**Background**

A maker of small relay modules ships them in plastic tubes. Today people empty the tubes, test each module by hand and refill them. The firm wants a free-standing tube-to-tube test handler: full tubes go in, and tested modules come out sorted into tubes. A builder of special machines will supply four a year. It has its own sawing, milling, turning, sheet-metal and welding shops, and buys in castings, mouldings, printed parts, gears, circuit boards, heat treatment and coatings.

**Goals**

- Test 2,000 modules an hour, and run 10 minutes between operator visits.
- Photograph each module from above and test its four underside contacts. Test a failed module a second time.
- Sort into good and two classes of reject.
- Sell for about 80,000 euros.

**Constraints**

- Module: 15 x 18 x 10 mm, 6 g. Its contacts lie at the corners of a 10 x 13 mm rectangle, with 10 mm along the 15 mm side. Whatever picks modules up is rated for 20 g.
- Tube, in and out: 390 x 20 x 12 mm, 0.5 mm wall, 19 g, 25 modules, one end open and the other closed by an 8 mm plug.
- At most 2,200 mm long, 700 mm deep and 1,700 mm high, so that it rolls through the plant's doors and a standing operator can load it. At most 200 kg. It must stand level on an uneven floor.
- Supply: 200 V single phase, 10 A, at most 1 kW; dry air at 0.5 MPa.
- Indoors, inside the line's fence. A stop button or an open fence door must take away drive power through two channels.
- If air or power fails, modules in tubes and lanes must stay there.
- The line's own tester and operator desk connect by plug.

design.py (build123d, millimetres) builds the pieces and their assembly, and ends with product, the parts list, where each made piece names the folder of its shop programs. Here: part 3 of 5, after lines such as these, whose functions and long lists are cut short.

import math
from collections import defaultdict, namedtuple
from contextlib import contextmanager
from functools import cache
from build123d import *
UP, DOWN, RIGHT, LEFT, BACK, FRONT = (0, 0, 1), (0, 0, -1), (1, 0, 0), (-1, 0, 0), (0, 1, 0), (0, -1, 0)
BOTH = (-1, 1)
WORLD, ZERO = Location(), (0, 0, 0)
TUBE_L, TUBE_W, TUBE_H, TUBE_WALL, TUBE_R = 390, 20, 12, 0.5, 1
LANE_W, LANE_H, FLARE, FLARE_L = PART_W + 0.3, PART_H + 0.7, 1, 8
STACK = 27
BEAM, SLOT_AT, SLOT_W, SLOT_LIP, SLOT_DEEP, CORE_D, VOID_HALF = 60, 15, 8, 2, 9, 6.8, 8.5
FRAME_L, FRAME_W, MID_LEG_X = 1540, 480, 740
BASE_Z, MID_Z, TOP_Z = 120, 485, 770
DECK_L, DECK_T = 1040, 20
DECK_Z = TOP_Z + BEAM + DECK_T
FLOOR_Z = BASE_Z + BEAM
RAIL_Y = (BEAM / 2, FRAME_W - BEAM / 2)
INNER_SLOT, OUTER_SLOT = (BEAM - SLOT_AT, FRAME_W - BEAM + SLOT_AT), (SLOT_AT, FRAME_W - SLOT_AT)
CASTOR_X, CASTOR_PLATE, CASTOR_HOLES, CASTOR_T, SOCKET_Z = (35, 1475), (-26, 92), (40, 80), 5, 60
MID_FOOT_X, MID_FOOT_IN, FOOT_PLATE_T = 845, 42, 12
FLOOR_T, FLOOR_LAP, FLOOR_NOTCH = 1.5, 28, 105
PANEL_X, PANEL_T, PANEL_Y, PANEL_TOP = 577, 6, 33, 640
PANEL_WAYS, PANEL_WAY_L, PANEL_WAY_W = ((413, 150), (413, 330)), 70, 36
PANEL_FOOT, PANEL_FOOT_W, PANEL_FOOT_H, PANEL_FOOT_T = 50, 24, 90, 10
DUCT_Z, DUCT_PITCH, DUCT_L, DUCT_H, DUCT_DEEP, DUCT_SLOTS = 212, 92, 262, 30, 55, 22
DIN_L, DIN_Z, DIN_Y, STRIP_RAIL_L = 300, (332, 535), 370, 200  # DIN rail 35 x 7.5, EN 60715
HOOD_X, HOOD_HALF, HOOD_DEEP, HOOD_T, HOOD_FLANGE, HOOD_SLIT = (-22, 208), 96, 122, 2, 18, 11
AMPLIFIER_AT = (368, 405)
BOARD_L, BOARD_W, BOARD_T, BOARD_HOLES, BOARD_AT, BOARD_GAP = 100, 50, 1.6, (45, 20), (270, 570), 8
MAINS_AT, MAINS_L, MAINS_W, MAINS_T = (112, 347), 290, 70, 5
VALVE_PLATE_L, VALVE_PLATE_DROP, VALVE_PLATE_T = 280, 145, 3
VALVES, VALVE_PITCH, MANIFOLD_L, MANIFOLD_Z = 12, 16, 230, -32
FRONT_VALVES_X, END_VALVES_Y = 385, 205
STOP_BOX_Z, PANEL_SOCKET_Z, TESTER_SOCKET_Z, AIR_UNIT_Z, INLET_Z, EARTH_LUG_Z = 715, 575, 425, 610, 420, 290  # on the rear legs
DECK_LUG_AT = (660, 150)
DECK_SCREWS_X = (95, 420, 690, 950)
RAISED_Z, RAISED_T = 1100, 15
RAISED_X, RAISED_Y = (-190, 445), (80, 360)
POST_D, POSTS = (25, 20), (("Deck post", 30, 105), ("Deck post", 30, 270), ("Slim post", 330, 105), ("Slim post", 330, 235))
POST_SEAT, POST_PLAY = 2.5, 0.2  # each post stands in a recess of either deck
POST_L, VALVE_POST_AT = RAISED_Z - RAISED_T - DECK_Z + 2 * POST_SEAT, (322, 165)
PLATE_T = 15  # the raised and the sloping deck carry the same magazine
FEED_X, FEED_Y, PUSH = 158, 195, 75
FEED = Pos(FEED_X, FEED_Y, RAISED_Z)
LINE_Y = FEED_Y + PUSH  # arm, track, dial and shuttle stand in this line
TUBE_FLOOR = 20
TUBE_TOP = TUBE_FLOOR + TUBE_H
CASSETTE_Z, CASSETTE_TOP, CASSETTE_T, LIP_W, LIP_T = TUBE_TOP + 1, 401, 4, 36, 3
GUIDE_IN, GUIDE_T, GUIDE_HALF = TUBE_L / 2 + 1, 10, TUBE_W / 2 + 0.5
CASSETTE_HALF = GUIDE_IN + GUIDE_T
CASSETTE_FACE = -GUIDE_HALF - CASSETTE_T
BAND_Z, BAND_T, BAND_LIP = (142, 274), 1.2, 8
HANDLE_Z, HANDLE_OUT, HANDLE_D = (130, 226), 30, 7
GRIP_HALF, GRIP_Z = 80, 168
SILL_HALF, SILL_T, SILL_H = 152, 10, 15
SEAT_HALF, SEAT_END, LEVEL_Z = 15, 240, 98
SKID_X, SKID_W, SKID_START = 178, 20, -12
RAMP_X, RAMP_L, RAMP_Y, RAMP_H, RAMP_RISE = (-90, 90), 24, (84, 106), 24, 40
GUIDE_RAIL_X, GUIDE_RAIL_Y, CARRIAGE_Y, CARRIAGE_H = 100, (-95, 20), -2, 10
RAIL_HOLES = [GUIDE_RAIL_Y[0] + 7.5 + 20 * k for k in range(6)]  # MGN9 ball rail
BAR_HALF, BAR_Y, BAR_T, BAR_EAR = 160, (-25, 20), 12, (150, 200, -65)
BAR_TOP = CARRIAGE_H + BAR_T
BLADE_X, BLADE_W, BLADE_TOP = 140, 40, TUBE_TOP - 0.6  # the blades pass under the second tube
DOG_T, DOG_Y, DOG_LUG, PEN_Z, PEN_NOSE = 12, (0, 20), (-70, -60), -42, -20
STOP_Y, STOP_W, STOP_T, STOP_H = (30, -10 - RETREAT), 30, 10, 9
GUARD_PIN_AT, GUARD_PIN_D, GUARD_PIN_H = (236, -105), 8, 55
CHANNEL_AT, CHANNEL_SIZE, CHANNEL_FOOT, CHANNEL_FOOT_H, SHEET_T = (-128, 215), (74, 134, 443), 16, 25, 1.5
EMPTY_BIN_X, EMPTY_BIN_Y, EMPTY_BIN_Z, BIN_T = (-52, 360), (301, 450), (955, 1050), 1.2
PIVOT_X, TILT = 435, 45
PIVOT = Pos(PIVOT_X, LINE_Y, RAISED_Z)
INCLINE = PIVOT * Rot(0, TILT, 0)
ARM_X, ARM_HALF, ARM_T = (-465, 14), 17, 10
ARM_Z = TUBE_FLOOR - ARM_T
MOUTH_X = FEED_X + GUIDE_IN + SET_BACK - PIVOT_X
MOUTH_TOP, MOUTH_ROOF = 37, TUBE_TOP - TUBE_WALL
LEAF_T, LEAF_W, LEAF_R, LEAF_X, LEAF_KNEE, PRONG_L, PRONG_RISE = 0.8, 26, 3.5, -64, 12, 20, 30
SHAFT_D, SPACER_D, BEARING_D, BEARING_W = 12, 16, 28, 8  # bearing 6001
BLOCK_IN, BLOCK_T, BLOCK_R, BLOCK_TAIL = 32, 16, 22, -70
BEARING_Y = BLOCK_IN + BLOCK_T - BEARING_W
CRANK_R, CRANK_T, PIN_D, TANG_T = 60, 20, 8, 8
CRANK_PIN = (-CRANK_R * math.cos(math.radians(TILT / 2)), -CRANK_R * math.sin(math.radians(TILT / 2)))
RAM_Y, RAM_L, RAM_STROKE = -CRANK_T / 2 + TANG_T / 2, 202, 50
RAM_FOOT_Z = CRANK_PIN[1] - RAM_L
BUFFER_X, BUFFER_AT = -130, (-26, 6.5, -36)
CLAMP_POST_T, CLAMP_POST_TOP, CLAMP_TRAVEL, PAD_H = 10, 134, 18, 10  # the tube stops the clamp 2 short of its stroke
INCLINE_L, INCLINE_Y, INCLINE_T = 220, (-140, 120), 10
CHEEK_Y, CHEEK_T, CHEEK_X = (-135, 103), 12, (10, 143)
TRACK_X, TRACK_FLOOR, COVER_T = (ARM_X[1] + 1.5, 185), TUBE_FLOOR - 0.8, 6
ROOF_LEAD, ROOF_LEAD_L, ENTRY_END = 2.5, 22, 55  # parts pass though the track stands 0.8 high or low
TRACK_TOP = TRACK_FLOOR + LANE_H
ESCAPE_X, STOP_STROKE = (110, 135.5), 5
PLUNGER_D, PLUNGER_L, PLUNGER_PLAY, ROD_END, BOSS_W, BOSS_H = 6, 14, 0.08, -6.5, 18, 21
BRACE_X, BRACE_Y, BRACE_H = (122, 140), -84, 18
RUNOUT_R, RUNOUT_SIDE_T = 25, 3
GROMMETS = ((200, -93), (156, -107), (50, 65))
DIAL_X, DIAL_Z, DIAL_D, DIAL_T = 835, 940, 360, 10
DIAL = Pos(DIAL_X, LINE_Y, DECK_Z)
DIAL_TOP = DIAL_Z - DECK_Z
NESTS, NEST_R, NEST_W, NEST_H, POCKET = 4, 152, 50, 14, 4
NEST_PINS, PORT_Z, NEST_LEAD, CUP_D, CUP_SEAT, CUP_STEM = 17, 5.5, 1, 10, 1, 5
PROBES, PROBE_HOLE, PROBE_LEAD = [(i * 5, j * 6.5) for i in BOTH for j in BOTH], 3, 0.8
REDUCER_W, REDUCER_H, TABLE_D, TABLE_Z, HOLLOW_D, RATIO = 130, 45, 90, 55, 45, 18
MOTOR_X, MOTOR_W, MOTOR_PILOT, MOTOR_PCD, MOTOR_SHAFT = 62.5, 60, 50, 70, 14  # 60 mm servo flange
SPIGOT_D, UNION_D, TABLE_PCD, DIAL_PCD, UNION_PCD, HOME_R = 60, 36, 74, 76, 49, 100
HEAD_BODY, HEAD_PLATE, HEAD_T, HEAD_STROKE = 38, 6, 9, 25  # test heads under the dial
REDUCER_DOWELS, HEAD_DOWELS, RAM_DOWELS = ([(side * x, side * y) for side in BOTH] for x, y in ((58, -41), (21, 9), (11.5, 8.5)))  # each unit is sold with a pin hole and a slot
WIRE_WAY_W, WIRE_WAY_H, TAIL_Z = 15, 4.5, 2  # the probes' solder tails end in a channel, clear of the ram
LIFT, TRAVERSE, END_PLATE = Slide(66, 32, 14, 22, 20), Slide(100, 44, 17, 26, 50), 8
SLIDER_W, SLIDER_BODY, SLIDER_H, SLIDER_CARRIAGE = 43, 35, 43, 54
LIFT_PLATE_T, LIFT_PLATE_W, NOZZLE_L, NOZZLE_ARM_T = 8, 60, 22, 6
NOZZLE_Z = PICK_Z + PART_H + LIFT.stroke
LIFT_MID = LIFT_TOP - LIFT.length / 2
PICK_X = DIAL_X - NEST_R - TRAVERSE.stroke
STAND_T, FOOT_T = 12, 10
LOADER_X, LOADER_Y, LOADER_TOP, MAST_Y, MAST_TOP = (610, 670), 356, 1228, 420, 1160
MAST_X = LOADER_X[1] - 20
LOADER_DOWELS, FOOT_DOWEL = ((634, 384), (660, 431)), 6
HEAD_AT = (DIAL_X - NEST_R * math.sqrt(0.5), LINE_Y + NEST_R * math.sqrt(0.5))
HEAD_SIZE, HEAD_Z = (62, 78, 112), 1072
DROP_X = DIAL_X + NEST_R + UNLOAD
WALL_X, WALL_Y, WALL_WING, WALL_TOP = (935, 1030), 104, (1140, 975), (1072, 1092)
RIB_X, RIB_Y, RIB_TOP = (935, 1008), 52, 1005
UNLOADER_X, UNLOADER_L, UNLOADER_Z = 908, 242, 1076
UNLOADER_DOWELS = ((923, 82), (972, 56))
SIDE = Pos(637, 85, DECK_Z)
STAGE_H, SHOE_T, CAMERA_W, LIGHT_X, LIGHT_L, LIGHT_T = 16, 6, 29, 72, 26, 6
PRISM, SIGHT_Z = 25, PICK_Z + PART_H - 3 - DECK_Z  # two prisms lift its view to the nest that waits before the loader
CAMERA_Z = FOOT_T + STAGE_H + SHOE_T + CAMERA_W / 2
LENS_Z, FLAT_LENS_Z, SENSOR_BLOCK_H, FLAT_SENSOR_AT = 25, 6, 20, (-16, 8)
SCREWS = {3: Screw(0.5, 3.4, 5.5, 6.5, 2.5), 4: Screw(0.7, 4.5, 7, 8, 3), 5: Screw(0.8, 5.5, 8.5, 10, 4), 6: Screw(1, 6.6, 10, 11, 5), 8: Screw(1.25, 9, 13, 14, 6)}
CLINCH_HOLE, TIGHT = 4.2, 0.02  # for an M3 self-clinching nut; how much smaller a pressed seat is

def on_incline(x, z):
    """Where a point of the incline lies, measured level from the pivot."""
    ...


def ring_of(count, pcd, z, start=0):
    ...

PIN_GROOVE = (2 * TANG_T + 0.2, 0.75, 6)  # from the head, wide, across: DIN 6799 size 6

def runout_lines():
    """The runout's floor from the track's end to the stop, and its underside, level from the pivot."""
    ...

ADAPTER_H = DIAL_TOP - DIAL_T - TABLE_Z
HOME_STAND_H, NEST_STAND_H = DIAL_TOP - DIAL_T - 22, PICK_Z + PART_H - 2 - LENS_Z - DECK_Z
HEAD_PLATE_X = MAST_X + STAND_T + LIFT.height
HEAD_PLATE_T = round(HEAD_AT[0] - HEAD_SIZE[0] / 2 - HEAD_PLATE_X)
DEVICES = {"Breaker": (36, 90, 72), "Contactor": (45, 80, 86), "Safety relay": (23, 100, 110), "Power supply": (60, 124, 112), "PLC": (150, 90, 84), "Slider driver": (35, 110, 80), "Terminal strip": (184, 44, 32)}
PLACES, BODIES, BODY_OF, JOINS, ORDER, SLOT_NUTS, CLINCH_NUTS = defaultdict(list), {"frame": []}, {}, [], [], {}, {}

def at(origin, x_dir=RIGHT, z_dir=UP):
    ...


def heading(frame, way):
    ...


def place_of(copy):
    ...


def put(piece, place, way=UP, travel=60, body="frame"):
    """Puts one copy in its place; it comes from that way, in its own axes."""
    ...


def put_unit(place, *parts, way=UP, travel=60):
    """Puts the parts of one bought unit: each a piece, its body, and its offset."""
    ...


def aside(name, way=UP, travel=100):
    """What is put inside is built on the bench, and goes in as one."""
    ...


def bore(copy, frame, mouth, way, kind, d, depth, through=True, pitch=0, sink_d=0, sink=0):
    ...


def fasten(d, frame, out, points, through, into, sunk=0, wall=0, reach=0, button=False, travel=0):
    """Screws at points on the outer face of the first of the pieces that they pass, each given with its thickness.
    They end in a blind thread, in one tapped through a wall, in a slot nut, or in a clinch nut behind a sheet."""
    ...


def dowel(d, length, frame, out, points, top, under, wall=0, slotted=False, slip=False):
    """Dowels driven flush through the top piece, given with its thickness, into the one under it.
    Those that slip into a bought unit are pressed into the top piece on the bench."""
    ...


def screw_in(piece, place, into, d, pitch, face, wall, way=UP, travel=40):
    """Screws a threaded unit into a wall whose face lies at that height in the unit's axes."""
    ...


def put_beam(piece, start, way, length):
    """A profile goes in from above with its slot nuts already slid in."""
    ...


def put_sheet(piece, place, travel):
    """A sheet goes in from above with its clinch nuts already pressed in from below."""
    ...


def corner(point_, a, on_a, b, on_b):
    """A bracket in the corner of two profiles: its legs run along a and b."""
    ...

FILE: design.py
def build_frame():
    half, inner, mid_top = BEAM / 2, FRAME_W - 2 * BEAM, MID_Z + BEAM
    left, middle, post_x, end = half, MID_LEG_X + half, DECK_L - half, FRAME_L - half
    base = [put_beam("Base rail", (0, y, BASE_Z + half), RIGHT, FRAME_L) for y in RAIL_Y]
    low = {x: put_beam("Cross rail", (x, BEAM, BASE_Z + half), BACK, inner) for x in (left, middle, end)}
    legs = {x: [put_beam(piece, (x, y, FLOOR_Z), UP, TOP_Z - FLOOR_Z) for y in RAIL_Y] for x, piece in ((left, "Leg"), (middle, "Leg"), (end, "Short leg"))}
    sides = [(k, y, y + way[1] * half, way) for k, (y, way) in enumerate(zip(RAIL_Y, (BACK, FRONT)))]
    for k, y, face, inward in sides:
        for x, way in ((left, RIGHT), (middle, LEFT), (middle, RIGHT), (end, LEFT)):
            corner((x + way[0] * half, y, FLOOR_Z), way, base[k], UP, legs[x][k])
        for x, way in ((left, RIGHT), (middle, RIGHT), (end, LEFT)):
            corner((x + way[0] * half, face, BASE_Z + half), way, base[k], inward, low[x])
            corner((x, face, FLOOR_Z), inward, low[x], UP, legs[x][k])
    floor = put_sheet("Floor panel", Pos(0, 0, FLOOR_Z), TOP_Z - FLOOR_Z + 10)
    for rail, y in zip(base, INNER_SLOT):
        fasten(6, WORLD, UP, [(x, y, FLOOR_Z + FLOOR_T) for x in (140, 370, 660)], [(floor, FLOOR_T)], rail, button=True)
    for x, side in ((left, 1), (middle, -1)):
        fasten(6, WORLD, UP, [(x + side * SLOT_AT, FRAME_W / 2, FLOOR_Z + FLOOR_T)], [(floor, FLOOR_T)], low[x], button=True)
    mid = [put_beam("Middle rail", (MID_LEG_X + BEAM, y, MID_Z + half), RIGHT, FRAME_L - MID_LEG_X) for y in RAIL_Y]
    waist = {x: put_beam("Cross rail", (x, BEAM, MID_Z + half), BACK, inner) for x in (post_x, end)}
    legs[post_x] = [put_beam("Frame post", (post_x, y, mid_top), UP, TOP_Z - mid_top) for y in RAIL_Y]
    for k, y, face, inward in sides:
        for x, way, z, rise in ((middle, RIGHT, MID_Z, DOWN), (middle, RIGHT, mid_top, UP), (post_x, LEFT, mid_top, UP), (end, LEFT, MID_Z, DOWN)):
            corner((x + way[0] * half, y, z), way, mid[k], rise, legs[x][k])
        corner((post_x + half, face, MID_Z + half), RIGHT, mid[k], inward, waist[post_x])
        corner((end, face, MID_Z), inward, waist[end], DOWN, legs[end][k])
    top = [put_beam("Top rail", (0, y, TOP_Z + half), RIGHT, DECK_L) for y in RAIL_Y]
    high = {x: put_beam("Cross rail", (x, BEAM, TOP_Z + half), BACK, inner) for x in (left, middle, post_x)}
    for k, y, face, inward in sides:
        for x, way in ((left, RIGHT), (middle, LEFT), (middle, RIGHT), (post_x, LEFT)):
            corner((x + way[0] * half, y, TOP_Z), way, top[k], DOWN, legs[x][k])
        for x in high:
            corner((x, face, TOP_Z), inward, high[x], DOWN, legs[x][k])
        for rail, place in ((base[k], at((FRAME_L, y, BASE_Z + half), BACK, RIGHT)), (base[k], at((0, y, BASE_Z + half), BACK, LEFT)), (top[k], at((DECK_L, y, TOP_Z + half), BACK, RIGHT)),
                            (top[k], at((0, y, TOP_Z + half), BACK, LEFT)), (legs[end][k], Pos(end, y, mid_top))):
            JOINS.append([put("End cap", place, travel=12), rail, "press"])
        for x, way in zip(CASTOR_X, (RIGHT, LEFT)):
            place = at((x, y, BASE_Z), Vector(way) + Vector(inward))
            with aside(f"castor {len(PLACES['Castor']) + 1}", DOWN, 10):
                castor = put("Castor", place)
                bore(castor, place, (0, 0, SOCKET_Z - BASE_Z), UP, "tap", 12, 55, False, 1.75)
                put("Foot nut", Pos(x, y, SOCKET_Z - 10.8), DOWN)
                put("Corner foot", Pos(x, y, 0), DOWN)
            fasten(6, at((x, y, BASE_Z), way), DOWN, [(u, side * SLOT_AT, -CASTOR_T) for u in CASTOR_HOLES for side in BOTH], [(castor, CASTOR_T)], base[k])
        place, foot = at((MID_FOOT_X, y, BASE_Z), RIGHT if inward == BACK else LEFT), (MID_FOOT_X, y + inward[1] * MID_FOOT_IN)
        with aside(f"middle foot {k + 1}", DOWN, 30):
            plate = put("Foot plate", place)
            bore(plate, place, (0, MID_FOOT_IN, 0), DOWN, "tap", 12, FOOT_PLATE_T, True, 1.75)
            put("Foot nut", Pos(*foot, BASE_Z - FOOT_PLATE_T - 10.8), DOWN)
            put("Middle foot", Pos(*foot, 0), DOWN)
        fasten(6, place, DOWN, [(i * 28, j * SLOT_AT, -FOOT_PLATE_T) for i in BOTH for j in BOTH], [(plate, FOOT_PLATE_T)], base[k])
    return base, legs, mid, waist, top


BASE, LEGS, MID, MID_CROSS, TOP = build_frame()


def mount(piece, place, into, points, t, d=3, way=UP, travel=40, **thread):
    """Puts a small unit on a face and screws it down through its own base, t thick."""
    copy = put(piece, place, way, travel, BODY_OF[into])
    fasten(d, place, UP, [(x, y, t) for x, y in points], [(copy, t)], into, **thread)
    return copy


SENSOR_HOLES, AMPLIFIER_HOLES, HUB_HOLES, EARTH_HOLES = ((-12, 0), (12, 0)), ((-39, 0), (39, 0)), ((-24, 0), (24, 0)), ((-29, 0), (29, 0))


def panel_face(y, z, side):
    """On the control panel's left (-1) or right (1) face: x runs along the rails, y up."""
    return at((PANEL_X + PANEL_T * (side > 0), y, z), (0, side, 0), (side, 0, 0))


def earth_bar(place, into, **thread):
    """Toothed washers keep its screws tight."""
    bar = put("Earth bar", place, travel=40)
    for x, y in EARTH_HOLES:
        fasten(3, place, UP, [(x, y, 3.4)], [(put("Toothed washer M3", place * Pos(x, y, 3), travel=15), 0.4), (bar, 3)], into, **thread)


def earth_lug(place, into):
    """Its toothed washer bites through the anodising."""
    washer = put("Toothed washer M6", place, travel=15)
    fasten(6, place, UP, [(0, 0, 1.5)], [(put("Earth lug", place * Pos(0, 0, 0.7), travel=15), 0.8), (washer, 0.7)], into, reach=9, button=True)


def build_controls():
    level, floor = FLOOR_Z + FLOOR_T, "Floor panel-1"
    place = Pos(*MAINS_AT, level)
    with aside("mains duct"):
        plate = put("Mains plate", place)
        trunk = put("Mains duct", place * Pos(5, 45, MAINS_T) * Rot(0, 0, 180) * Pos(10 - MAINS_L, 0, 0))
        fasten(3, place, DOWN, [(x, 45, 0) for x in (40, MAINS_L - 40)], [(plate, MAINS_T)], trunk, sunk=True, wall=5)
    fasten(3, place, UP, [(x, 10, MAINS_T) for x in (15, MAINS_L - 15)], [(plate, MAINS_T)], floor, wall=FLOOR_T, reach=5)
    earth_bar(at((711, 192, level), BACK), floor, wall=FLOOR_T, reach=5)
    with aside("control panel", FRONT, 500):
        panel = put("Control panel", Pos(PANEL_X, 0, level))
        for y, z in PANEL_WAYS:
            put("Oval grommet", Pos(PANEL_X, y, level + z), RIGHT, 15)
        feet = [put("Panel foot", Pos(PANEL_X, y, level), LEFT) for y in INNER_SLOT]
        for foot, y in zip(feet, INNER_SLOT):
            fasten(5, Pos(PANEL_X, y, level), LEFT, [(-PANEL_FOOT_T, 0, z) for z in (55, 80)], [(foot, PANEL_FOOT_T)], panel, wall=PANEL_T)
        for k in range(4):
            place = panel_face(INNER_SLOT[0], DUCT_Z + k * DUCT_PITCH, 1)
            fasten(4, place, DOWN, [(x, 0, -PANEL_T) for x in (33, DUCT_L - 20)], [(panel, PANEL_T)], put("Wiring duct", place), wall=5, button=True)
        for k in range(3):
            place = panel_face(INNER_SLOT[0] + 20, DUCT_Z + (k + 0.5) * DUCT_PITCH, 1)
            rail = mount("Strip rail", place, panel, [(x, 0) for x in (20, STRIP_RAIL_L - 20)], 1, 4, wall=PANEL_T, button=True)
            JOINS.append([put("Terminal strip", place * Pos(9, 0, 0), RIGHT, STRIP_RAIL_L), rail, "clamp"])
        rows = (("Strip rail", STRIP_RAIL_L, 10, ("Breaker", "Contactor", "Safety relay", "Power supply")), ("DIN rail", DIN_L, 8, ("Slider driver", "Slider driver", "PLC")))
        for z, (carrier, length, gap, row) in zip(DIN_Z, rows):
            place, x = panel_face(DIN_Y, z, -1), 5
            rail = mount(carrier, place, panel, [(x, 0) for x in (20, length - 20)], 1, 4, wall=PANEL_T, button=True)
            for piece in row:
                JOINS.append([put(piece, place * Pos(x, 0, 0), RIGHT, length - x + 5), rail, "clamp"])
                x += DEVICES[piece][0] + gap
        mount("Mains hood", panel_face(DIN_Y, DIN_Z[0], -1), panel, [(x, side * (HOOD_HALF + 11)) for x in (35, 160) for side in BOTH], HOOD_T, 4, travel=HOOD_DEEP, wall=PANEL_T, reach=5, button=True)
        mount("Mains filter", panel_face(125, PANEL_TOP - 3, -1), panel, ((-59, -19), (59, -19)), 2, 4, wall=PANEL_T)
        mount("Servo amplifier", panel_face(*AMPLIFIER_AT, 1), panel, ((0, -80), (0, 80)), 3, 4, wall=PANEL_T)
        earth_bar(panel_face(90, 545, 1), panel, wall=PANEL_T)
        place, corners = panel_face(*BOARD_AT, 1), [(i * BOARD_HOLES[0], j * BOARD_HOLES[1]) for i in BOTH for j in BOTH]
        posts = [screw_in("Standoff", place * Pos(x, y, 0), panel, 3, 0.5, 0, PANEL_T, travel=10) for x, y in corners]
        board = put("Junction board", place * Pos(0, 0, BOARD_GAP))
        for post, (x, y) in zip(posts, corners):
            fasten(3, place, UP, [(x, y, BOARD_GAP + BOARD_T)], [(board, BOARD_T)], post, reach=5)
    for foot, rail, y in zip(feet, BASE, INNER_SLOT):
        fasten(6, Pos(PANEL_X, y, level), UP, [(x, 0, PANEL_FOOT_T) for x in (-42, -25)], [(foot, PANEL_FOOT_T), (floor, FLOOR_T)], rail)
    for place, rail in ((Pos(FRONT_VALVES_X, BEAM, TOP_Z), TOP[0]), (at((FRAME_L - BEAM, END_VALVES_Y, MID_Z), BACK), MID_CROSS[FRAME_L - BEAM / 2])):
        with aside(f"valves {len(PLACES['Valve plate']) + 1}", DOWN, 100):
            plate = put("Valve plate", place)
            manifold = put("Valve manifold", place * Pos(0, 0, MANIFOLD_Z), FRONT)
            fasten(4, place, BACK, [(i * 90, VALVE_PLATE_T, MANIFOLD_Z + j * 20) for i in BOTH for j in BOTH], [(plate, VALVE_PLATE_T)], manifold)
        fasten(6, place, BACK, [(x, VALVE_PLATE_T, SLOT_AT) for x in (-110, 0, 110)], [(plate, VALVE_PLATE_T)], rail, button=True)
    left, middle = BEAM / 2, MID_LEG_X + BEAM / 2
    for piece, x, z, high in (("Stop box", middle, STOP_BOX_Z, 42), ("Panel socket", middle, PANEL_SOCKET_Z, 49), ("Tester socket", middle, TESTER_SOCKET_Z, 49),
                              ("Air unit", left, AIR_UNIT_Z, 30), ("Mains inlet", left, INLET_Z, 43)):
        mount(piece, at((x, FRAME_W, z), LEFT, BACK), LEGS[x][1], ((-SLOT_AT, high), (SLOT_AT, -high)), 4, 6)
    for x in (left, middle):  # the legs that carry 200 V cables
        earth_lug(at((x - SLOT_AT, FRAME_W, EARTH_LUG_Z), LEFT, BACK), LEGS[x][1])


build_controls()


def post_screw(post, deck, out, z, t):
    """Draws a post into its recess in a deck, t thick, whose far face lies at that height of the post."""
    bore(deck, place_of(post), (0, 0, z), -Vector(out), "clear", SCREWS[8].clear, t, sink_d=SCREWS[8].bore, sink=8.5)
    fasten(8, place_of(post), out, [(0, 0, z)], [(deck, t - POST_SEAT)], post, sunk=True)


def build_deck():
    with aside("level deck"):
        deck = put("Level deck", Pos(0, 0, DECK_Z))
        posts = [put(piece, Pos(x, y, DECK_Z - POST_SEAT)) for piece, x, y in POSTS]
        for post in posts:
            post_screw(post, deck, DOWN, POST_SEAT - DECK_T, DECK_T)
        cheeks = [put(piece, PIVOT * Pos(0, y, 0)) for piece, y in zip(("Front cheek", "Rear cheek"), CHEEK_Y)]
        for cheek, y in zip(cheeks, CHEEK_Y):
            fasten(6, PIVOT, DOWN, [(x, y + CHEEK_T / 2, DECK_Z - DECK_T - RAISED_Z) for x in (CHEEK_X[0] + 15, CHEEK_X[1] - 45)], [(deck, DECK_T)], cheek, sunk=True)
            dowel(4, 30, PIVOT, DOWN, [(x, y + CHEEK_T / 2, DECK_Z - DECK_T - RAISED_Z) for x in (CHEEK_X[0] + 32, CHEEK_X[1] - 20)], (deck, DECK_T), cheek)
        valve_post = put("Valve post", Pos(*VALVE_POST_AT, DECK_Z))
        fasten(6, place_of(valve_post), DOWN, [(x, STAND_T / 2, -DECK_T) for x in (12, 43)], [(deck, DECK_T)], valve_post, sunk=True)
        earth_lug(at((*DECK_LUG_AT, DECK_Z - DECK_T), BACK, DOWN), deck)
    for rail, y in zip(TOP, OUTER_SLOT):
        fasten(6, WORLD, UP, [(x, y, DECK_Z) for x in DECK_SCREWS_X], [(deck, DECK_T)], rail, sunk=8)
    return deck, posts, cheeks, valve_post


DECK, DECK_POSTS, CHEEKS, VALVE_POST = build_deck()


def build_dial():
    motor = DIAL * Pos(MOTOR_X, 0, 0)
    with aside("dial drive", UP, 130):
        housing, table, pinion = put_unit(DIAL, ("Reducer housing", "frame", ZERO), ("Reducer table", "dial", ZERO), ("Reducer pinion", "dial rotor", (MOTOR_X, 0, 0)))
        stator, rotor = put_unit(motor, ("Servo stator", "frame", ZERO), ("Servo rotor", "dial rotor", ZERO), way=DOWN)
        JOINS.append([pinion, rotor, "clamp"])
        fasten(5, motor, DOWN, ring_of(4, MOTOR_PCD, -8, 45), [(stator, 8)], housing)
    fasten(6, DIAL, UP, [(i * 54, j * 54, REDUCER_H) for i in BOTH for j in BOTH], [(housing, REDUCER_H)], DECK, sunk=20)
    dowel(6, 55, DIAL, UP, [(x, y, REDUCER_H) for x, y in REDUCER_DOWELS], (housing, REDUCER_H), DECK, slotted=True)
    for name, angle in (("front head", -90), ("rear head", 90)):
        place = DIAL * Rot(0, 0, angle) * Pos(NEST_R, 0, 0)
        cylinder, ram = put_unit(place, ("Head cylinder", "frame", ZERO), ("Head ram", name, ZERO))
        fasten(4, place, UP, [(side * 21, 0, 5) for side in BOTH], [(cylinder, 5)], DECK)
        dowel(3, 14, place, UP, [(x, y, 5) for x, y in HEAD_DOWELS], (cylinder, 5), DECK, slotted=True)
        top = place * Pos(0, 0, HEAD_BODY + HEAD_PLATE)
        with aside(f"{name} probes", UP, 20):
            block = put("Probe block", top, body=name)
            dowel(3, 12, top, UP, [(x, y, HEAD_T) for x, y in RAM_DOWELS], (block, HEAD_T), ram, slotted=True, slip=True)
            for x, y in PROBES:
                bore(block, top, (x, y, HEAD_T), DOWN, "ream", 2, HEAD_T - WIRE_WAY_H)
                JOINS.append([put("Probe", top * Pos(x, y, 0), travel=12, body=name), block, "press"])
        fasten(3, top, UP, [(side * 11.5, 0, HEAD_T) for side in BOTH], [(block, HEAD_T)], ram, sunk=True, wall=HEAD_PLATE)
    for piece, sensor, place, high in (("Home stand", "Home sensor", DIAL * Pos(0, HOME_R, 0), HOME_STAND_H), ("Sensor stand", "Photo sensor", DIAL * Pos(0, DIAL_D / 2 + 12, 0) * Rot(0, 0, 180), NEST_STAND_H)):
        mount(sensor, place * Pos(0, 0, high), mount(piece, place, DECK, ((-27, 0), (27, 0)), 8, 5), SENSOR_HOLES, 2)
    hub = DIAL * Pos(0, 0, TABLE_Z)
    with aside("dial adapter", UP, 60):
        adapter = put("Dial adapter", hub, body="dial")
        dowel(4, 30, hub, UP, ring_of(1, TABLE_PCD, ADAPTER_H, 197), (adapter, ADAPTER_H), table, slip=True)
    fasten(5, hub, UP, ring_of(6, TABLE_PCD, ADAPTER_H), [(adapter, ADAPTER_H)], table, sunk=12.5)
    face = DIAL * Pos(0, 0, DIAL_TOP)
    with aside("dial with nests", UP, 40):
        dial = put("Dial", face, body="dial")
        bore(dial, face, ZERO, DOWN, "bore", SPIGOT_D, DIAL_T)
        bore(dial, face, (0, HOME_R, 0), DOWN, "ream", 4 - TIGHT, DIAL_T)
        JOINS.append([put("Dowel 4x20", face * Pos(0, HOME_R, -23), DOWN, 12, "dial"), dial, "press"])  # the home post
        for k in range(NESTS):
            place = face * Rot(0, 0, 360 * k / NESTS) * Pos(NEST_R, 0, 0)
            nest = mount("Nest", place, dial, ((-NEST_PINS, NEST_PINS), (NEST_PINS, -NEST_PINS)), NEST_H, sunk=True, wall=DIAL_T)
            dowel(3, 20, place, UP, [(side * NEST_PINS, side * NEST_PINS, NEST_H) for side in BOTH], (nest, NEST_H), dial, wall=DIAL_T)
            floor, port = NEST_H - POCKET, place * at((-NEST_W / 2, 0, PORT_Z), BACK, LEFT)
            for x, y in PROBES:
                bore(nest, place, (x, y, floor), DOWN, "clear", PROBE_HOLE, floor)
            bore(nest, place, (0, 0, floor - CUP_SEAT), DOWN, "clear", CUP_STEM, floor - CUP_SEAT - PORT_Z + 1.5, False)
            JOINS.append([put("Nest cup", place * Pos(0, 0, floor - CUP_SEAT), travel=12, body="dial"), nest, "press"])
            bore(nest, port, ZERO, DOWN, "clear", 6, 11, False)
            bore(nest, port, ZERO, DOWN, "clear", 2.5, NEST_W / 2, False)
            JOINS.append([put("Nest insert", port, travel=12, body="dial"), nest, "press"])  # melted in by its knurl, which is not drawn
            put("Push-in fitting", port, travel=8, body="dial")
            if k < NESTS - 1:
                JOINS.append([put("Moulded part", place * Pos(0, 0, floor), travel=12, body="dial"), nest, "rests"])
    fasten(5, face, UP, ring_of(6, DIAL_PCD, 0, 30), [(dial, DIAL_T)], adapter, sunk=True)
    dowel(4, 20, face, UP, ring_of(1, DIAL_PCD, 0, 15), (dial, DIAL_T), adapter)
    rotor, _ = put_unit(DIAL, ("Union rotor", "dial", ZERO), ("Union stator", "frame", ZERO), travel=135)
    fasten(3, face, UP, ring_of(4, UNION_PCD, 2, 45), [(rotor, 2)], adapter)
    under = DIAL * Pos(0, 0, -DECK_T)
    stay = put("Union stay", under, DOWN, 20)
    fasten(5, under, DOWN, [(0, side * 33, -5) for side in BOTH], [(stay, 5)], DECK)


def put_lift(place, on, moves, back, t, extended=0):
    """A 10 x 20 slide table, screwed on from behind through a plate t thick."""
    body, table = put_unit(place, ("Lift body", on, ZERO), ("Lift table", moves, (extended, 0, 0)))
    fasten(4, place, DOWN, [(12, 10, -t), (LIFT.length - 12, -10, -t)], [(back, t)], body, sunk=True)
    return table


def under_lift(table, piece, t, **thread):
    """Screws a piece, t thick, to a lift's end plate."""
    fasten(4, place_of(table), RIGHT, [(LIFT.length + END_PLATE + t, side * 9, 12) for side in BOTH], [(piece, t)], table, wall=END_PLATE, reach=END_PLATE - 1, **thread)


def put_ejector(place, into, t):
    ejector = put("Ejector", place, FRONT)
    fasten(3, place, FRONT, [(30, -18, z) for z in (15, 80)], [(ejector, 18)], into, wall=t, reach=7)
    bore(ejector, place, (8, -27, 25), DOWN, "tap", 5, 6, False, 0.8)
    put("Vacuum filter", place * Pos(8, -27, 25), travel=8)


def put_picker(name, x, y, way, carriage, carriage_z):
    """The lift, arm and nozzle of a transfer, on a carriage whose face is at y and looks that way."""
    turn = Rot(0, 0, 0 if way == FRONT else 180)
    back = Pos(x, y + way[1] * LIFT_PLATE_T, LIFT_MID) * turn
    with aside(f"{name} lift", way, 30):
        plate = put(f"{name.capitalize()} plate", back, body=name)
        table = put_lift(back * at((0, 0, LIFT.length / 2), DOWN, FRONT), name, f"{name} nozzle", plate, LIFT_PLATE_T)
        place = Pos(x, LINE_Y, NOZZLE_Z + NOZZLE_L) * turn
        arm = put(f"{name.capitalize()} arm", place, DOWN, body=f"{name} nozzle")
        under_lift(table, arm, NOZZLE_ARM_T)
        screw_in("Nozzle", place, arm, 8, 1, 0, NOZZLE_ARM_T, DOWN, 25)
        put("Fine nut", place * Pos(0, 0, NOZZLE_ARM_T), travel=20, body=f"{name} nozzle")
    fasten(4, back, FRONT, [(i * 22, 0, carriage_z - LIFT_MID + j * 12) for i in BOTH for j in BOTH], [(plate, LIFT_PLATE_T)], carriage, wall=7.9, reach=6)


def build_loader():
    foot_z, mast_y = DECK_Z + FOOT_T, (LOADER_Y + STAND_T + MAST_Y) / 2
    with aside("loader", UP, 60):
        stand = put("Loader stand", Pos(0, LOADER_Y, 0))
        place = at((PICK_X - TRAVERSE.length / 2, LOADER_Y, LIFT_MID), RIGHT, FRONT)
        body, table = put_unit(place, ("Traverse body", "frame", ZERO), ("Traverse table", "loader", ZERO))
        fasten(5, place, DOWN, [(36, 14, -STAND_T), (78, -14, -STAND_T)], [(stand, STAND_T)], body, sunk=True)
        mast = put("Camera mast", Pos(MAST_X, 0, 0), BACK)
        fasten(5, WORLD, FRONT, [(MAST_X + STAND_T / 2, LOADER_Y, z) for z in (900, 990, 1115)], [(stand, STAND_T)], mast, sunk=True)
        foot = put("Loader foot", Pos(0, 0, DECK_Z), DOWN)
        fasten(5, WORLD, DOWN, [(x, LOADER_Y + STAND_T / 2, DECK_Z) for x in (LOADER_X[0] + 10, LOADER_X[1] - 10)], [(foot, FOOT_T)], stand, sunk=True)
        fasten(5, WORLD, DOWN, [(MAST_X + STAND_T / 2, MAST_Y - 10, DECK_Z)], [(foot, FOOT_T)], mast, sunk=True)
        put_picker("loader", PICK_X, LOADER_Y - TRAVERSE.height, FRONT, table, LIFT_MID)
        put_ejector(Pos(LOADER_X[1] - 29, LOADER_Y, 1130), stand, STAND_T)
        place = at((MAST_X + STAND_T, mast_y, MAST_TOP - LIFT.length - 4), UP, RIGHT)
        table = put_lift(place, "frame", "camera head", mast, STAND_T)
        plate = put("Camera plate", Pos(HEAD_PLATE_X, 0, 0), RIGHT, body="camera head")
        fasten(4, place, UP, [(15, -10, LIFT.height + HEAD_PLATE_T), (51, 10, LIFT.height + HEAD_PLATE_T)], [(plate, HEAD_PLATE_T)], table, sunk=6, wall=7.9, reach=6)
        head = put("Camera head", Pos(HEAD_PLATE_X + HEAD_PLATE_T + HEAD_SIZE[0] / 2, HEAD_AT[1], HEAD_Z), RIGHT, body="camera head")
        fasten(4, WORLD, LEFT, [(HEAD_PLATE_X, mast_y + side * 13, HEAD_Z + HEAD_SIZE[2] - 10) for side in BOTH], [(plate, HEAD_PLATE_T)], head)
    fasten(6, WORLD, UP, [(x, y, foot_z) for x, y in ((612, 384), (612, 428), (684, 428))], [(foot, FOOT_T)], DECK)
    dowel(FOOT_DOWEL, 20, WORLD, UP, [(x, y, foot_z) for x, y in LOADER_DOWELS], (foot, FOOT_T), DECK, slotted=True)


def build_unloader():
    foot_z, back = DECK_Z + FOOT_T, WALL_Y + STAND_T
    with aside("unloader", UP, 60):
        wall = put("Unloader wall", Pos(0, WALL_Y, 0))
        ribs = [put("Unloader rib", Pos(x, 0, 0), FRONT) for x in RIB_X]
        foot = put("Unloader foot", Pos(0, 0, DECK_Z), DOWN)
        for rib, x in zip(ribs, RIB_X):
            fasten(5, WORLD, BACK, [(x + STAND_T / 2, back, z) for z in (890, 985)], [(wall, STAND_T)], rib, sunk=True)
            fasten(5, WORLD, DOWN, [(x + STAND_T / 2, RIB_Y + 12, DECK_Z)], [(foot, FOOT_T)], rib, sunk=True)
        fasten(5, WORLD, DOWN, [(x, WALL_Y + STAND_T / 2, DECK_Z) for x in (958, 998)], [(foot, FOOT_T)], wall, sunk=True)
        place = at((UNLOADER_X, back, UNLOADER_Z), RIGHT, BACK)
        slider, carriage = put_unit(place, ("Unloader slider", "frame", ZERO), ("Unloader carriage", "unloader", (DROP_X - UNLOADER_X, 0, 0)))
        fasten(5, place, DOWN, [(x, 14, -STAND_T) for x in (42, 85, 128, 171)], [(wall, STAND_T)], slider, sunk=True)
        put_picker("unloader", DROP_X, back + SLIDER_H, BACK, carriage, UNLOADER_Z)
        for x, z in ((950, 915), (1092, 995)):
            put_ejector(Pos(x, WALL_Y, z), wall, STAND_T)
    fasten(6, WORLD, UP, [(x, y, foot_z) for x, y in ((923, 58), (923, 106), (992, 58))], [(foot, FOOT_T)], DECK)
    dowel(FOOT_DOWEL, 20, WORLD, UP, [(x, y, foot_z) for x, y in UNLOADER_DOWELS], (foot, FOOT_T), DECK, slotted=True)

def build_side_camera():
    put_ejector(PIVOT * Pos(85, CHEEK_Y[0], DECK_Z - RAISED_Z + 8), CHEEKS[0], CHEEK_T)
    stand = put("Ejector stand", Pos(500, 45, DECK_Z))
    fasten(5, place_of(stand), UP, [(x, 26, FOOT_T) for x in (9, 31)], [(stand, FOOT_T)], DECK)
    put_ejector(place_of(stand) * Pos(0, 0, 3), stand, 8)
    with aside("camera base"):
        base = put("Camera base", SIDE)
        stage = put("Focus stage", SIDE * Pos(0, 0, FOOT_T))
        fasten(4, SIDE, DOWN, [(side * 10, 0, 0) for side in BOTH], [(base, FOOT_T)], stage, sunk=True)
    fasten(5, SIDE, UP, [(-39, -17, FOOT_T), (-39, 17, FOOT_T), (42, 0, FOOT_T)], [(base, FOOT_T)], DECK, sunk=True)
    shoe_at = SIDE * Pos(0, 0, FOOT_T + STAGE_H)
    with aside("side camera"):
        shoe = put("Camera shoe", shoe_at)
        camera = put("Side camera", SIDE * Pos(0, 0, CAMERA_Z))
        fasten(3, shoe_at, DOWN, [(x, 0, 0) for x in (-85, -58)], [(shoe, SHOE_T)], camera)
    fasten(3, shoe_at, UP, [(-20, -16, SHOE_T), (20, 16, SHOE_T)], [(shoe, SHOE_T)], stage)
    place, axis = SIDE * Pos(LIGHT_X, 0, FOOT_T), CAMERA_Z - FOOT_T
    with aside("light and prisms"):
        bracket = put("Light bracket", place)
        bore(bracket, place, (0, 0, axis), RIGHT, "clear", 18, LIGHT_T)
        light = put("Coaxial light", place * Pos(0, 0, axis), LEFT)
        fasten(3, place, RIGHT, [(LIGHT_T, side * 18, axis + 18) for side in BOTH], [(bracket, LIGHT_T)], light)
        for seat, way in ((Pos(0, 0, axis), RIGHT), (at((0, 0, SIGHT_Z - FOOT_T), UP, BACK), BACK)):
            JOINS.append([put("Prism", place * Pos(LIGHT_T + PRISM / 2, 0, 0) * seat, way, 20), bracket, "glue"])
    fasten(4, place, UP, [(17, side * 19, LIGHT_T) for side in BOTH], [(bracket, LIGHT_T)], base, wall=FOOT_T, reach=8)


def put_stop(roof, cover, moves):
    """A 6 mm panel-mount cylinder in a cover's boss, with thread lock; its spring keeps the plunger out."""
    place = roof * Pos(0, 0, BOSS_H)
    bore(cover, place, ZERO, DOWN, "tap", 10, 7, False, 1)
    bore(cover, place, ZERO, DOWN, "ream", PLUNGER_D, BOSS_H)
    with aside(moves, heading(place, UP), 30):
        put_unit(place, ("Stop cylinder", BODY_OF[cover], ZERO), ("Stop pin", moves, (0, 0, -STOP_STROKE)))
        plunger = put("Stop plunger", place * Pos(0, 0, ROD_END - STOP_STROKE), DOWN, 10, moves)
        bore(plunger, place_of(plunger), ZERO, DOWN, "tap", 3, 7, False, SCREWS[3].pitch)


def build_incline():
    with aside("incline", heading(INCLINE, UP), 60):
        plate = put("Incline plate", INCLINE)
        track = put("Feed track", INCLINE)
        fasten(4, INCLINE, DOWN, [(x, 0, -INCLINE_T) for x in (48, 170)], [(plate, INCLINE_T)], track)
        dowel(4, 20, INCLINE, DOWN, [(x, 0, -INCLINE_T) for x in (75, 150)], (plate, INCLINE_T), track)
        runout = put("Runout", PIVOT, heading(Rot(0, TILT, 0), UP))
        fasten(4, INCLINE, DOWN, [(x, 0, -INCLINE_T) for x in (194, 212)], [(plate, INCLINE_T)], runout)
        stop, floor = runout_lines()[0][-1]
        bore(runout, PIVOT, (stop + 2, 0, floor), DOWN, "ream", 4 - TIGHT, 12)
        JOINS.append([put("Dowel 4x20", PIVOT * Pos(stop + 2, 0, floor - 12), travel=25), runout, "press"])  # the part stops here
        side, face = put("Runout side", PIVOT, FRONT, 10), -LANE_W / 2 - RUNOUT_SIDE_T
        fasten(3, PIVOT, FRONT, [(x, face, z) for x, z in (on_incline(203, 10), (stop - 8, floor - 6))], [(side, RUNOUT_SIDE_T)], runout)
        entry, cover = put("Track entry", INCLINE), put("Track cover", INCLINE)
        fasten(3, INCLINE, UP, [(ENTRY_END - 6, side * 13, TRACK_TOP + COVER_T) for side in BOTH], [(entry, COVER_T)], track)
        fasten(3, INCLINE, UP, [(x, side * 13, TRACK_TOP + COVER_T) for x in (62, 95, 175) for side in BOTH], [(cover, COVER_T)], track)
        place = INCLINE * Pos(ESCAPE_X[0], 0, TRACK_TOP + COVER_T)
        bore(cover, place, ZERO, DOWN, "tap", 10, COVER_T, True, 1)
        put_unit(place, ("Hold cylinder", "frame", ZERO), ("Hold pin", "hold pin", ZERO), travel=20)
        put_stop(INCLINE * Pos(ESCAPE_X[1], 0, TRACK_TOP), cover, "stop pin")
        mount("Track brace", INCLINE, plate, [(sum(BRACE_X) / 2, y) for y in (BRACE_Y + 10, -ARM_HALF - 12)], BRACE_H, 4, sunk=True, wall=INCLINE_T, reach=8)
        for x, side in ((70, -1), (122, 1), (160, -1)):
            bore(track, INCLINE, (x, side * ARM_HALF, LENS_Z), (0, -side, 0), "clear", 4, ARM_HALF - LANE_W / 2)
            mount("Photo sensor", INCLINE * Pos(x, side * 36, 0) * Rot(0, 0, 90 + 90 * side), plate, SENSOR_HOLES, 2, wall=INCLINE_T, reach=6)
        for x, y in GROMMETS:
            bore(plate, INCLINE, (x, y, 0), DOWN, "clear", 20, INCLINE_T)
            put("Grommet", INCLINE * Pos(x, y, 0), travel=20)
    for cheek, y in zip(CHEEKS, CHEEK_Y):
        fasten(5, INCLINE, UP, [(x, y + CHEEK_T / 2, 0) for x in (62, 178)], [(plate, INCLINE_T)], cheek, sunk=True)
    mount("Amplifier bank", INCLINE * Pos(88, -114, 0), plate, AMPLIFIER_HOLES, 2, wall=INCLINE_T, reach=6)
    mount("Regulator", INCLINE * Pos(22, 98, 0), plate, ((-16, -16), (16, -16)), 16, wall=INCLINE_T, reach=6)
    for x in (92, 148):
        mount("Speed controller", INCLINE * Pos(x, 94, 0), plate, ((-13, 0), (13, 0)), 17, wall=INCLINE_T, reach=8)


def build_pusher_drive(frame, deck, name):
    with aside(f"{name} cylinder", heading(frame, DOWN), 40):
        bridge = put("Cylinder bridge", frame)
        nose = frame * at((0, PEN_NOSE, PEN_Z), RIGHT, FRONT)
        bore(bridge, nose, ZERO, UP, "tap", 10, 10, True, 1)
        put_unit(nose, ("Pusher cylinder", "frame", ZERO), ("Pusher rod", name, ZERO), way=DOWN, travel=45)
        joint = put("Floating joint", nose, travel=15, body=name)
        bore(joint, nose, (0, 0, 20), UP, "tap", 5, 9.5, False, 0.8)
        dog = put("Pusher dog", frame, FRONT, 100, name)
        bore(dog, frame, (0, DOG_LUG[1], PEN_Z), FRONT, "tap", 5, DOG_LUG[1] - DOG_LUG[0], True, 0.8)
    fasten(4, frame, UP, [(side * 16, PEN_NOSE - 5, 0) for side in BOTH], [(deck, PLATE_T)], bridge, sunk=True)
    return dog


def build_pusher(frame, deck, name, dog, skid, skid_screws):
    for y, way in zip(STOP_Y, (BACK, FRONT)):
        place = frame * at((0, y, 0), RIGHT if way == BACK else LEFT)
        block = mount("Stop block", place, deck, ((-10, 0), (10, 0)), STOP_H, sunk=True, wall=PLATE_T, reach=7)
        axis = place * at((0, STOP_T, STOP_H / 2), RIGHT, BACK)
        screw_in("Stop screw", axis, block, 4, 0.7, -STOP_T / 2, STOP_T, travel=17)
        put("Stop nut", axis * Pos(0, 0, -STOP_T / 2), travel=8)
    carriages = []
    for side in BOTH:
        place = frame * Pos(side * GUIDE_RAIL_X, 0, 0)
        rail, carriage = put_unit(place, ("Ball rail", "frame", ZERO), ("Rail carriage", name, (0, CARRIAGE_Y, 0)))
        fasten(3, place, UP, [(0, y, 6.5) for y in RAIL_HOLES[:4]], [(rail, 6.5)], deck, sunk=True, wall=PLATE_T, reach=7)
        for y in RAIL_HOLES[4:]:
            bore(rail, place, (0, y, 6.5), DOWN, "clear", SCREWS[3].clear, 6.5, sink_d=SCREWS[3].bore, sink=3.5)
        carriages.append(carriage)
        place = frame * Pos(side * SKID_X, 0, 0)
        fasten(4, place, UP, [(0, y, TUBE_FLOOR) for y in skid_screws], [(put(skid, place), TUBE_FLOOR)], deck, sunk=8, wall=PLATE_T, reach=8)
    bar = put("Pusher bar", frame, body=name)
    for side, carriage in zip(BOTH, carriages):
        fasten(3, frame, UP, [(side * GUIDE_RAIL_X + i * 7.5, CARRIAGE_Y + j * 5, BAR_TOP) for i in BOTH for j in BOTH], [(bar, BAR_T)], carriage, sunk=4.9, reach=3)
        place = frame * Pos(side * BLADE_X, 0, 0)
        fasten(4, place, UP, [(0, y, BLADE_TOP) for y in (-16, 12)], [(put("Pusher blade", place, body=name), BLADE_TOP - BAR_TOP)], bar, sunk=True, wall=BAR_T)
    fasten(4, frame, UP, [(0, y, BAR_TOP) for y in (4.5, 14.5)], [(bar, BAR_T)], dog, sunk=True, reach=9)


def build_cassette(frame, name, deck):
    middle, guide_x, seats = (CASSETTE_Z + CASSETTE_TOP) / 2, GUIDE_IN + GUIDE_T / 2, []
    with aside(name, heading(frame, UP), 90):
        plate = put("Cassette plate", frame)
        band = put("Cassette band", frame * Pos(0, CASSETTE_FACE, 0), FRONT)
        sill = put("Cassette sill", frame * Pos(0, CASSETTE_FACE, CASSETTE_Z), FRONT)
        fasten(3, frame, FRONT, [(x, CASSETTE_FACE - SILL_T, CASSETTE_Z + SILL_H / 2) for x in (-135, 0, 135)], [(sill, SILL_T)], plate, sunk=4, wall=CASSETTE_T)
        for side, piece in ((1, "Mouth guide"), (-1, "Plug guide")):
            with aside(f"{name} {piece.lower()}", heading(frame, BACK), 30):
                guide = put(piece, frame * Pos(side * guide_x, 0, 0))
                handle = put("Handle", frame * at((side * CASSETTE_HALF, 0, sum(HANDLE_Z) / 2), (side, 0, 0)), RIGHT)
                fasten(4, frame, (-side, 0, 0), [(side * GUIDE_IN, 0, z) for z in HANDLE_Z], [(guide, GUIDE_T)], handle, sunk=True)
            fasten(3, frame, FRONT, [(side * guide_x, CASSETTE_FACE, z) for z in (70, 385)], [(plate, CASSETTE_T)], guide, button=True)
            fasten(3, frame, FRONT, [(side * guide_x, CASSETTE_FACE - BAND_T, z) for z in (160, 256)], [(band, BAND_T), (plate, CASSETTE_T)], guide, button=True, reach=7)
            lip = put("Cassette lip", frame * Pos(side * CASSETTE_HALF, GUIDE_HALF, middle) * Rot(0, 90 - 90 * side, 0), BACK)
            fasten(3, frame, BACK, [(side * guide_x, GUIDE_HALF + LIP_T, middle + z) for z in (-150, -50, 50, 150)], [(lip, LIP_T)], guide, button=True)
            seats.append(put("Cassette seat", frame * Rot(0, 0, 90 - 90 * side), DOWN))
            fasten(4, frame, DOWN, [(side * guide_x, y * 5.5, 0) for y in BOTH], [(seats[-1], CASSETTE_Z)], guide, sunk=True)
        place = frame * at((0, CASSETTE_FACE - BAND_T, GRIP_Z), RIGHT, FRONT)
        fasten(4, place, UP, [(side * GRIP_HALF, 0, HANDLE_OUT) for side in BOTH], [(put("Front handle", place), HANDLE_OUT), (band, BAND_T)], plate, sunk=10, wall=CASSETTE_T)
    for seat in seats:
        fasten(4, place_of(seat), UP, [(SEAT_END - 8, side * 8, CASSETTE_Z) for side in BOTH], [(seat, CASSETTE_Z)], deck, wall=PLATE_T, reach=9)
    below = None
    for k in range(STACK):
        tube = put("Tube", frame * Pos(0, 0, BLADE_TOP + k * TUBE_H), travel=CASSETTE_TOP - k * TUBE_H)
        JOINS.extend([[tube, below, "rests"]] if below else [])
        below = tube
    place, guide = frame * at((CASSETTE_HALF, 0, LEVEL_Z), UP, RIGHT), f"Mouth guide-{len(PLACES['Mouth guide'])}"
    bore(guide, place, ZERO, DOWN, "clear", 4, GUIDE_T)  # the sensor sees the stack through it
    mount("Level sensor", place, guide, SENSOR_HOLES, 2, travel=10)


def build_input():
    valve_at = place_of(VALVE_POST) * Pos(18, 0, 122)
    fasten(4, valve_at, FRONT, [(20, -24, side * 32) for side in BOTH], [(put("Check valve", valve_at, UP, 120), 24)], VALVE_POST, wall=STAND_T, reach=8)
    foot_at = PIVOT * Pos(CRANK_PIN[0], RAM_Y, RAM_FOOT_Z)
    foot, sole = put("Ram foot", foot_at), DECK_Z - RAISED_Z - RAM_FOOT_Z + 8
    fasten(5, foot_at, UP, [(side * 18, 0, sole) for side in BOTH], [(foot, 8)], DECK)
    put_unit(foot_at, ("Tilt cylinder", "tilt cylinder", ZERO), ("Tilt rod", "tilt rod", ZERO))
    bore(foot, foot_at, (0, -TANG_T, 0), BACK, "ream", PIN_D - TIGHT, 2 * TANG_T)
    JOINS.append([put("Dowel 8x16", foot_at * at((0, -TANG_T, 0), RIGHT, BACK), DOWN, 20), foot, "press"])
    with aside("raised deck", UP, 60):
        deck = put("Raised deck", Pos(0, 0, RAISED_Z))
        block, (x, y, z) = put("Buffer block", PIVOT, DOWN), BUFFER_AT
        fasten(4, PIVOT, UP, [(x - 10, y + along, 0) for along in (19, 46.5)], [(deck, RAISED_T)], block, sunk=True)
        for place, into, face, wall in ((PIVOT * at(BUFFER_AT, BACK, RIGHT), block, -16, 12), (PIVOT * Pos(BUFFER_X, 0, ARM_Z), deck, -ARM_Z - RAISED_T, RAISED_T)):
            screw_in("Stop bolt", place, into, 8, 1, face, wall, DOWN, 30)
            put("Fine nut", place * Pos(0, 0, face - 4), DOWN, 32)
        for side in BOTH:
            x, y = side * GUARD_PIN_AT[0], GUARD_PIN_AT[1]
            fasten(4, FEED, DOWN, [(x, y, -RAISED_T)], [(deck, RAISED_T)], put("Guard pin", FEED * Pos(x, y, 0)), sunk=True)
        for x in RAMP_X:
            fasten(3, FEED, DOWN, [(x + side * 6, RAMP_Y[0] + 7, -RAISED_T) for side in BOTH], [(deck, RAISED_T)], put("Tube ramp", FEED * Pos(x, 0, 0)), sunk=True)
        hopper = put("Empty bin", WORLD, DOWN)
        fasten(4, WORLD, DOWN, [(x, EMPTY_BIN_Y[0] - 10, RAISED_Z - RAISED_T - SHEET_T) for x in (-30, 100, 215, 340)], [(hopper, SHEET_T)], deck, wall=RAISED_T, reach=9, button=True)
        dog = build_pusher_drive(FEED, deck, "input pusher")
    for post in DECK_POSTS:
        post_screw(post, deck, UP, POST_L - POST_SEAT + RAISED_T, RAISED_T)
    build_pusher(FEED, deck, "input pusher", dog, "Feed skid", (-3, 20))
    with aside("tilt arm", UP, 60):
        crank = put("Tilt crank", PIVOT, body="tilt arm")
        axle = PIVOT * at(ZERO, RIGHT, BACK)
        bore(crank, PIVOT, (0, -CRANK_T / 2, 0), BACK, "ream", SHAFT_D, CRANK_T)
        bore(crank, PIVOT, (CRANK_PIN[0], -CRANK_T / 2, CRANK_PIN[1]), BACK, "ream", PIN_D, TANG_T - 0.1)
        shaft = put("Tilt shaft", axle, travel=70, body="tilt arm")
        screw_in("Set screw", PIVOT * at((SHAFT_D / 2 + 5, 0, 0), BACK, RIGHT), crank, 4, 0.7, -1, 5, travel=8)
        arm = put("Tilt arm", PIVOT, body="tilt arm")
        for x, z in ((-58, CRANK_PIN[1] + 16), (-22, -14)):
            fasten(4, PIVOT, DOWN, [(x, 4, z)], [(crank, ARM_Z - z)], arm, sunk=True, wall=ARM_T, reach=9)
        cover = put("Mouth cover", PIVOT, body="tilt arm")
        fasten(3, PIVOT, DOWN, [(-14, side * 13, ARM_Z) for side in BOTH], [(arm, ARM_T)], cover)
        leaf = put("Mouth spring", PIVOT, body="tilt arm")
        fasten(3, PIVOT, UP, [(LEAF_X + 5, side * 5, MOUTH_TOP + LEAF_T) for side in BOTH], [(leaf, LEAF_T)], cover, wall=MOUTH_TOP - MOUTH_ROOF, button=True)
        post_x = MOUTH_X + 2
        with aside("tube clamp", UP, 30):
            post = put("Clamp post", PIVOT * Pos(post_x, 0, 0), body="tilt arm")
            table = put_lift(PIVOT * at((post_x, 0, CLAMP_POST_TOP), DOWN, LEFT), "tilt arm", "tube clamp", post, CLAMP_POST_T, CLAMP_TRAVEL)
            under_lift(table, put("Clamp pad", PIVOT * Pos(post_x - 12, 0, TUBE_TOP), DOWN, body="tube clamp"), PAD_H, sunk=True)
        fasten(3, PIVOT, DOWN, [(post_x + CLAMP_POST_T / 2, side * 13, ARM_Z) for side in BOTH], [(arm, ARM_T), (cover, MOUTH_TOP - TUBE_FLOOR)], post, reach=8)
        blocks = []
        for piece, way in (("Rear bearing block", BACK), ("Front bearing block", FRONT)):
            end = PIVOT * at(ZERO, RIGHT, way)
            put("Shaft spacer", end * Pos(0, 0, CRANK_T / 2), travel=45, body="tilt arm")
            blocks.append(put(piece, PIVOT, way, 25))
            bore(blocks[-1], end, (0, 0, BEARING_Y + BEARING_W), DOWN, "bore", BEARING_D - TIGHT, BEARING_W, False)
            bore(blocks[-1], end, (0, 0, BEARING_Y), DOWN, "clear", 24, BLOCK_T - BEARING_W)
            outer, _ = put_unit(end * Pos(0, 0, BEARING_Y), ("Bearing outer", "frame", ZERO), ("Bearing inner", "tilt arm", ZERO), travel=12)
            JOINS.append([outer, blocks[-1], "press"])
            fasten(5, end, UP, [(0, 0, BEARING_Y + BEARING_W + 1.2)], [(put("Shaft washer", end * Pos(0, 0, BEARING_Y + BEARING_W), travel=5, body="tilt arm"), 1.2)], shaft)
    for block, side in zip(blocks, (1, -1)):
        fasten(5, PIVOT, UP, [(x, side * (BLOCK_IN + BLOCK_T / 2), BLOCK_R) for x in (-54, -36)], [(block, BLOCK_R)], deck, sunk=True, wall=RAISED_T, reach=10)
        dowel(4, 30, PIVOT, UP, [(x, side * (BLOCK_IN + BLOCK_T / 2), BLOCK_R) for x in (-64, -45)], (block, BLOCK_R), deck, wall=RAISED_T)
    place = PIVOT * at((CRANK_PIN[0], RAM_Y - TANG_T, CRANK_PIN[1]), UP, BACK)
    pin = put("Clevis pin", place, DOWN, 35, "tilt rod")
    JOINS.append([put("Pin clip", place * Pos(0, 0, PIN_GROOVE[0] + 0.025), LEFT, 12, "tilt rod"), pin, "snap"])
    JOINS.append([put("Tube", FEED * Pos(0, PUSH, TUBE_FLOOR), LEFT, TUBE_L + 20, "tilt arm"), arm, "rests"])
    place = Pos(*CHANNEL_AT, RAISED_Z)
    with aside("end channel"):
        foot, channel = put("Channel foot", place), put("End channel", place, (-1, -1, 0), 20)
        fasten(4, place, LEFT, [(0, y, CHANNEL_FOOT_H / 2) for y in (35, 100)], [(channel, SHEET_T)], foot, button=True, reach=9)
        fasten(4, place, FRONT, [(x, 0, CHANNEL_FOOT_H / 2) for x in (22, 54)], [(channel, SHEET_T)], foot, button=True, reach=9)
    fasten(5, place, UP, [(x, y, CHANNEL_FOOT_H) for x, y in ((66, 9), (9, 9), (9, 122))], [(foot, CHANNEL_FOOT_H)], deck, wall=RAISED_T, reach=10)
    mount("Sensor hub", Pos(-152, 178, RAISED_Z), deck, HUB_HOLES, 22, 4, wall=RAISED_T, reach=8)
    mount("Amplifier", Pos(262, RAISED_Y[0] + 6, RAISED_Z), deck, AMPLIFIER_HOLES, 2, wall=RAISED_T, reach=6)
    build_cassette(FEED, "input cassette", deck)
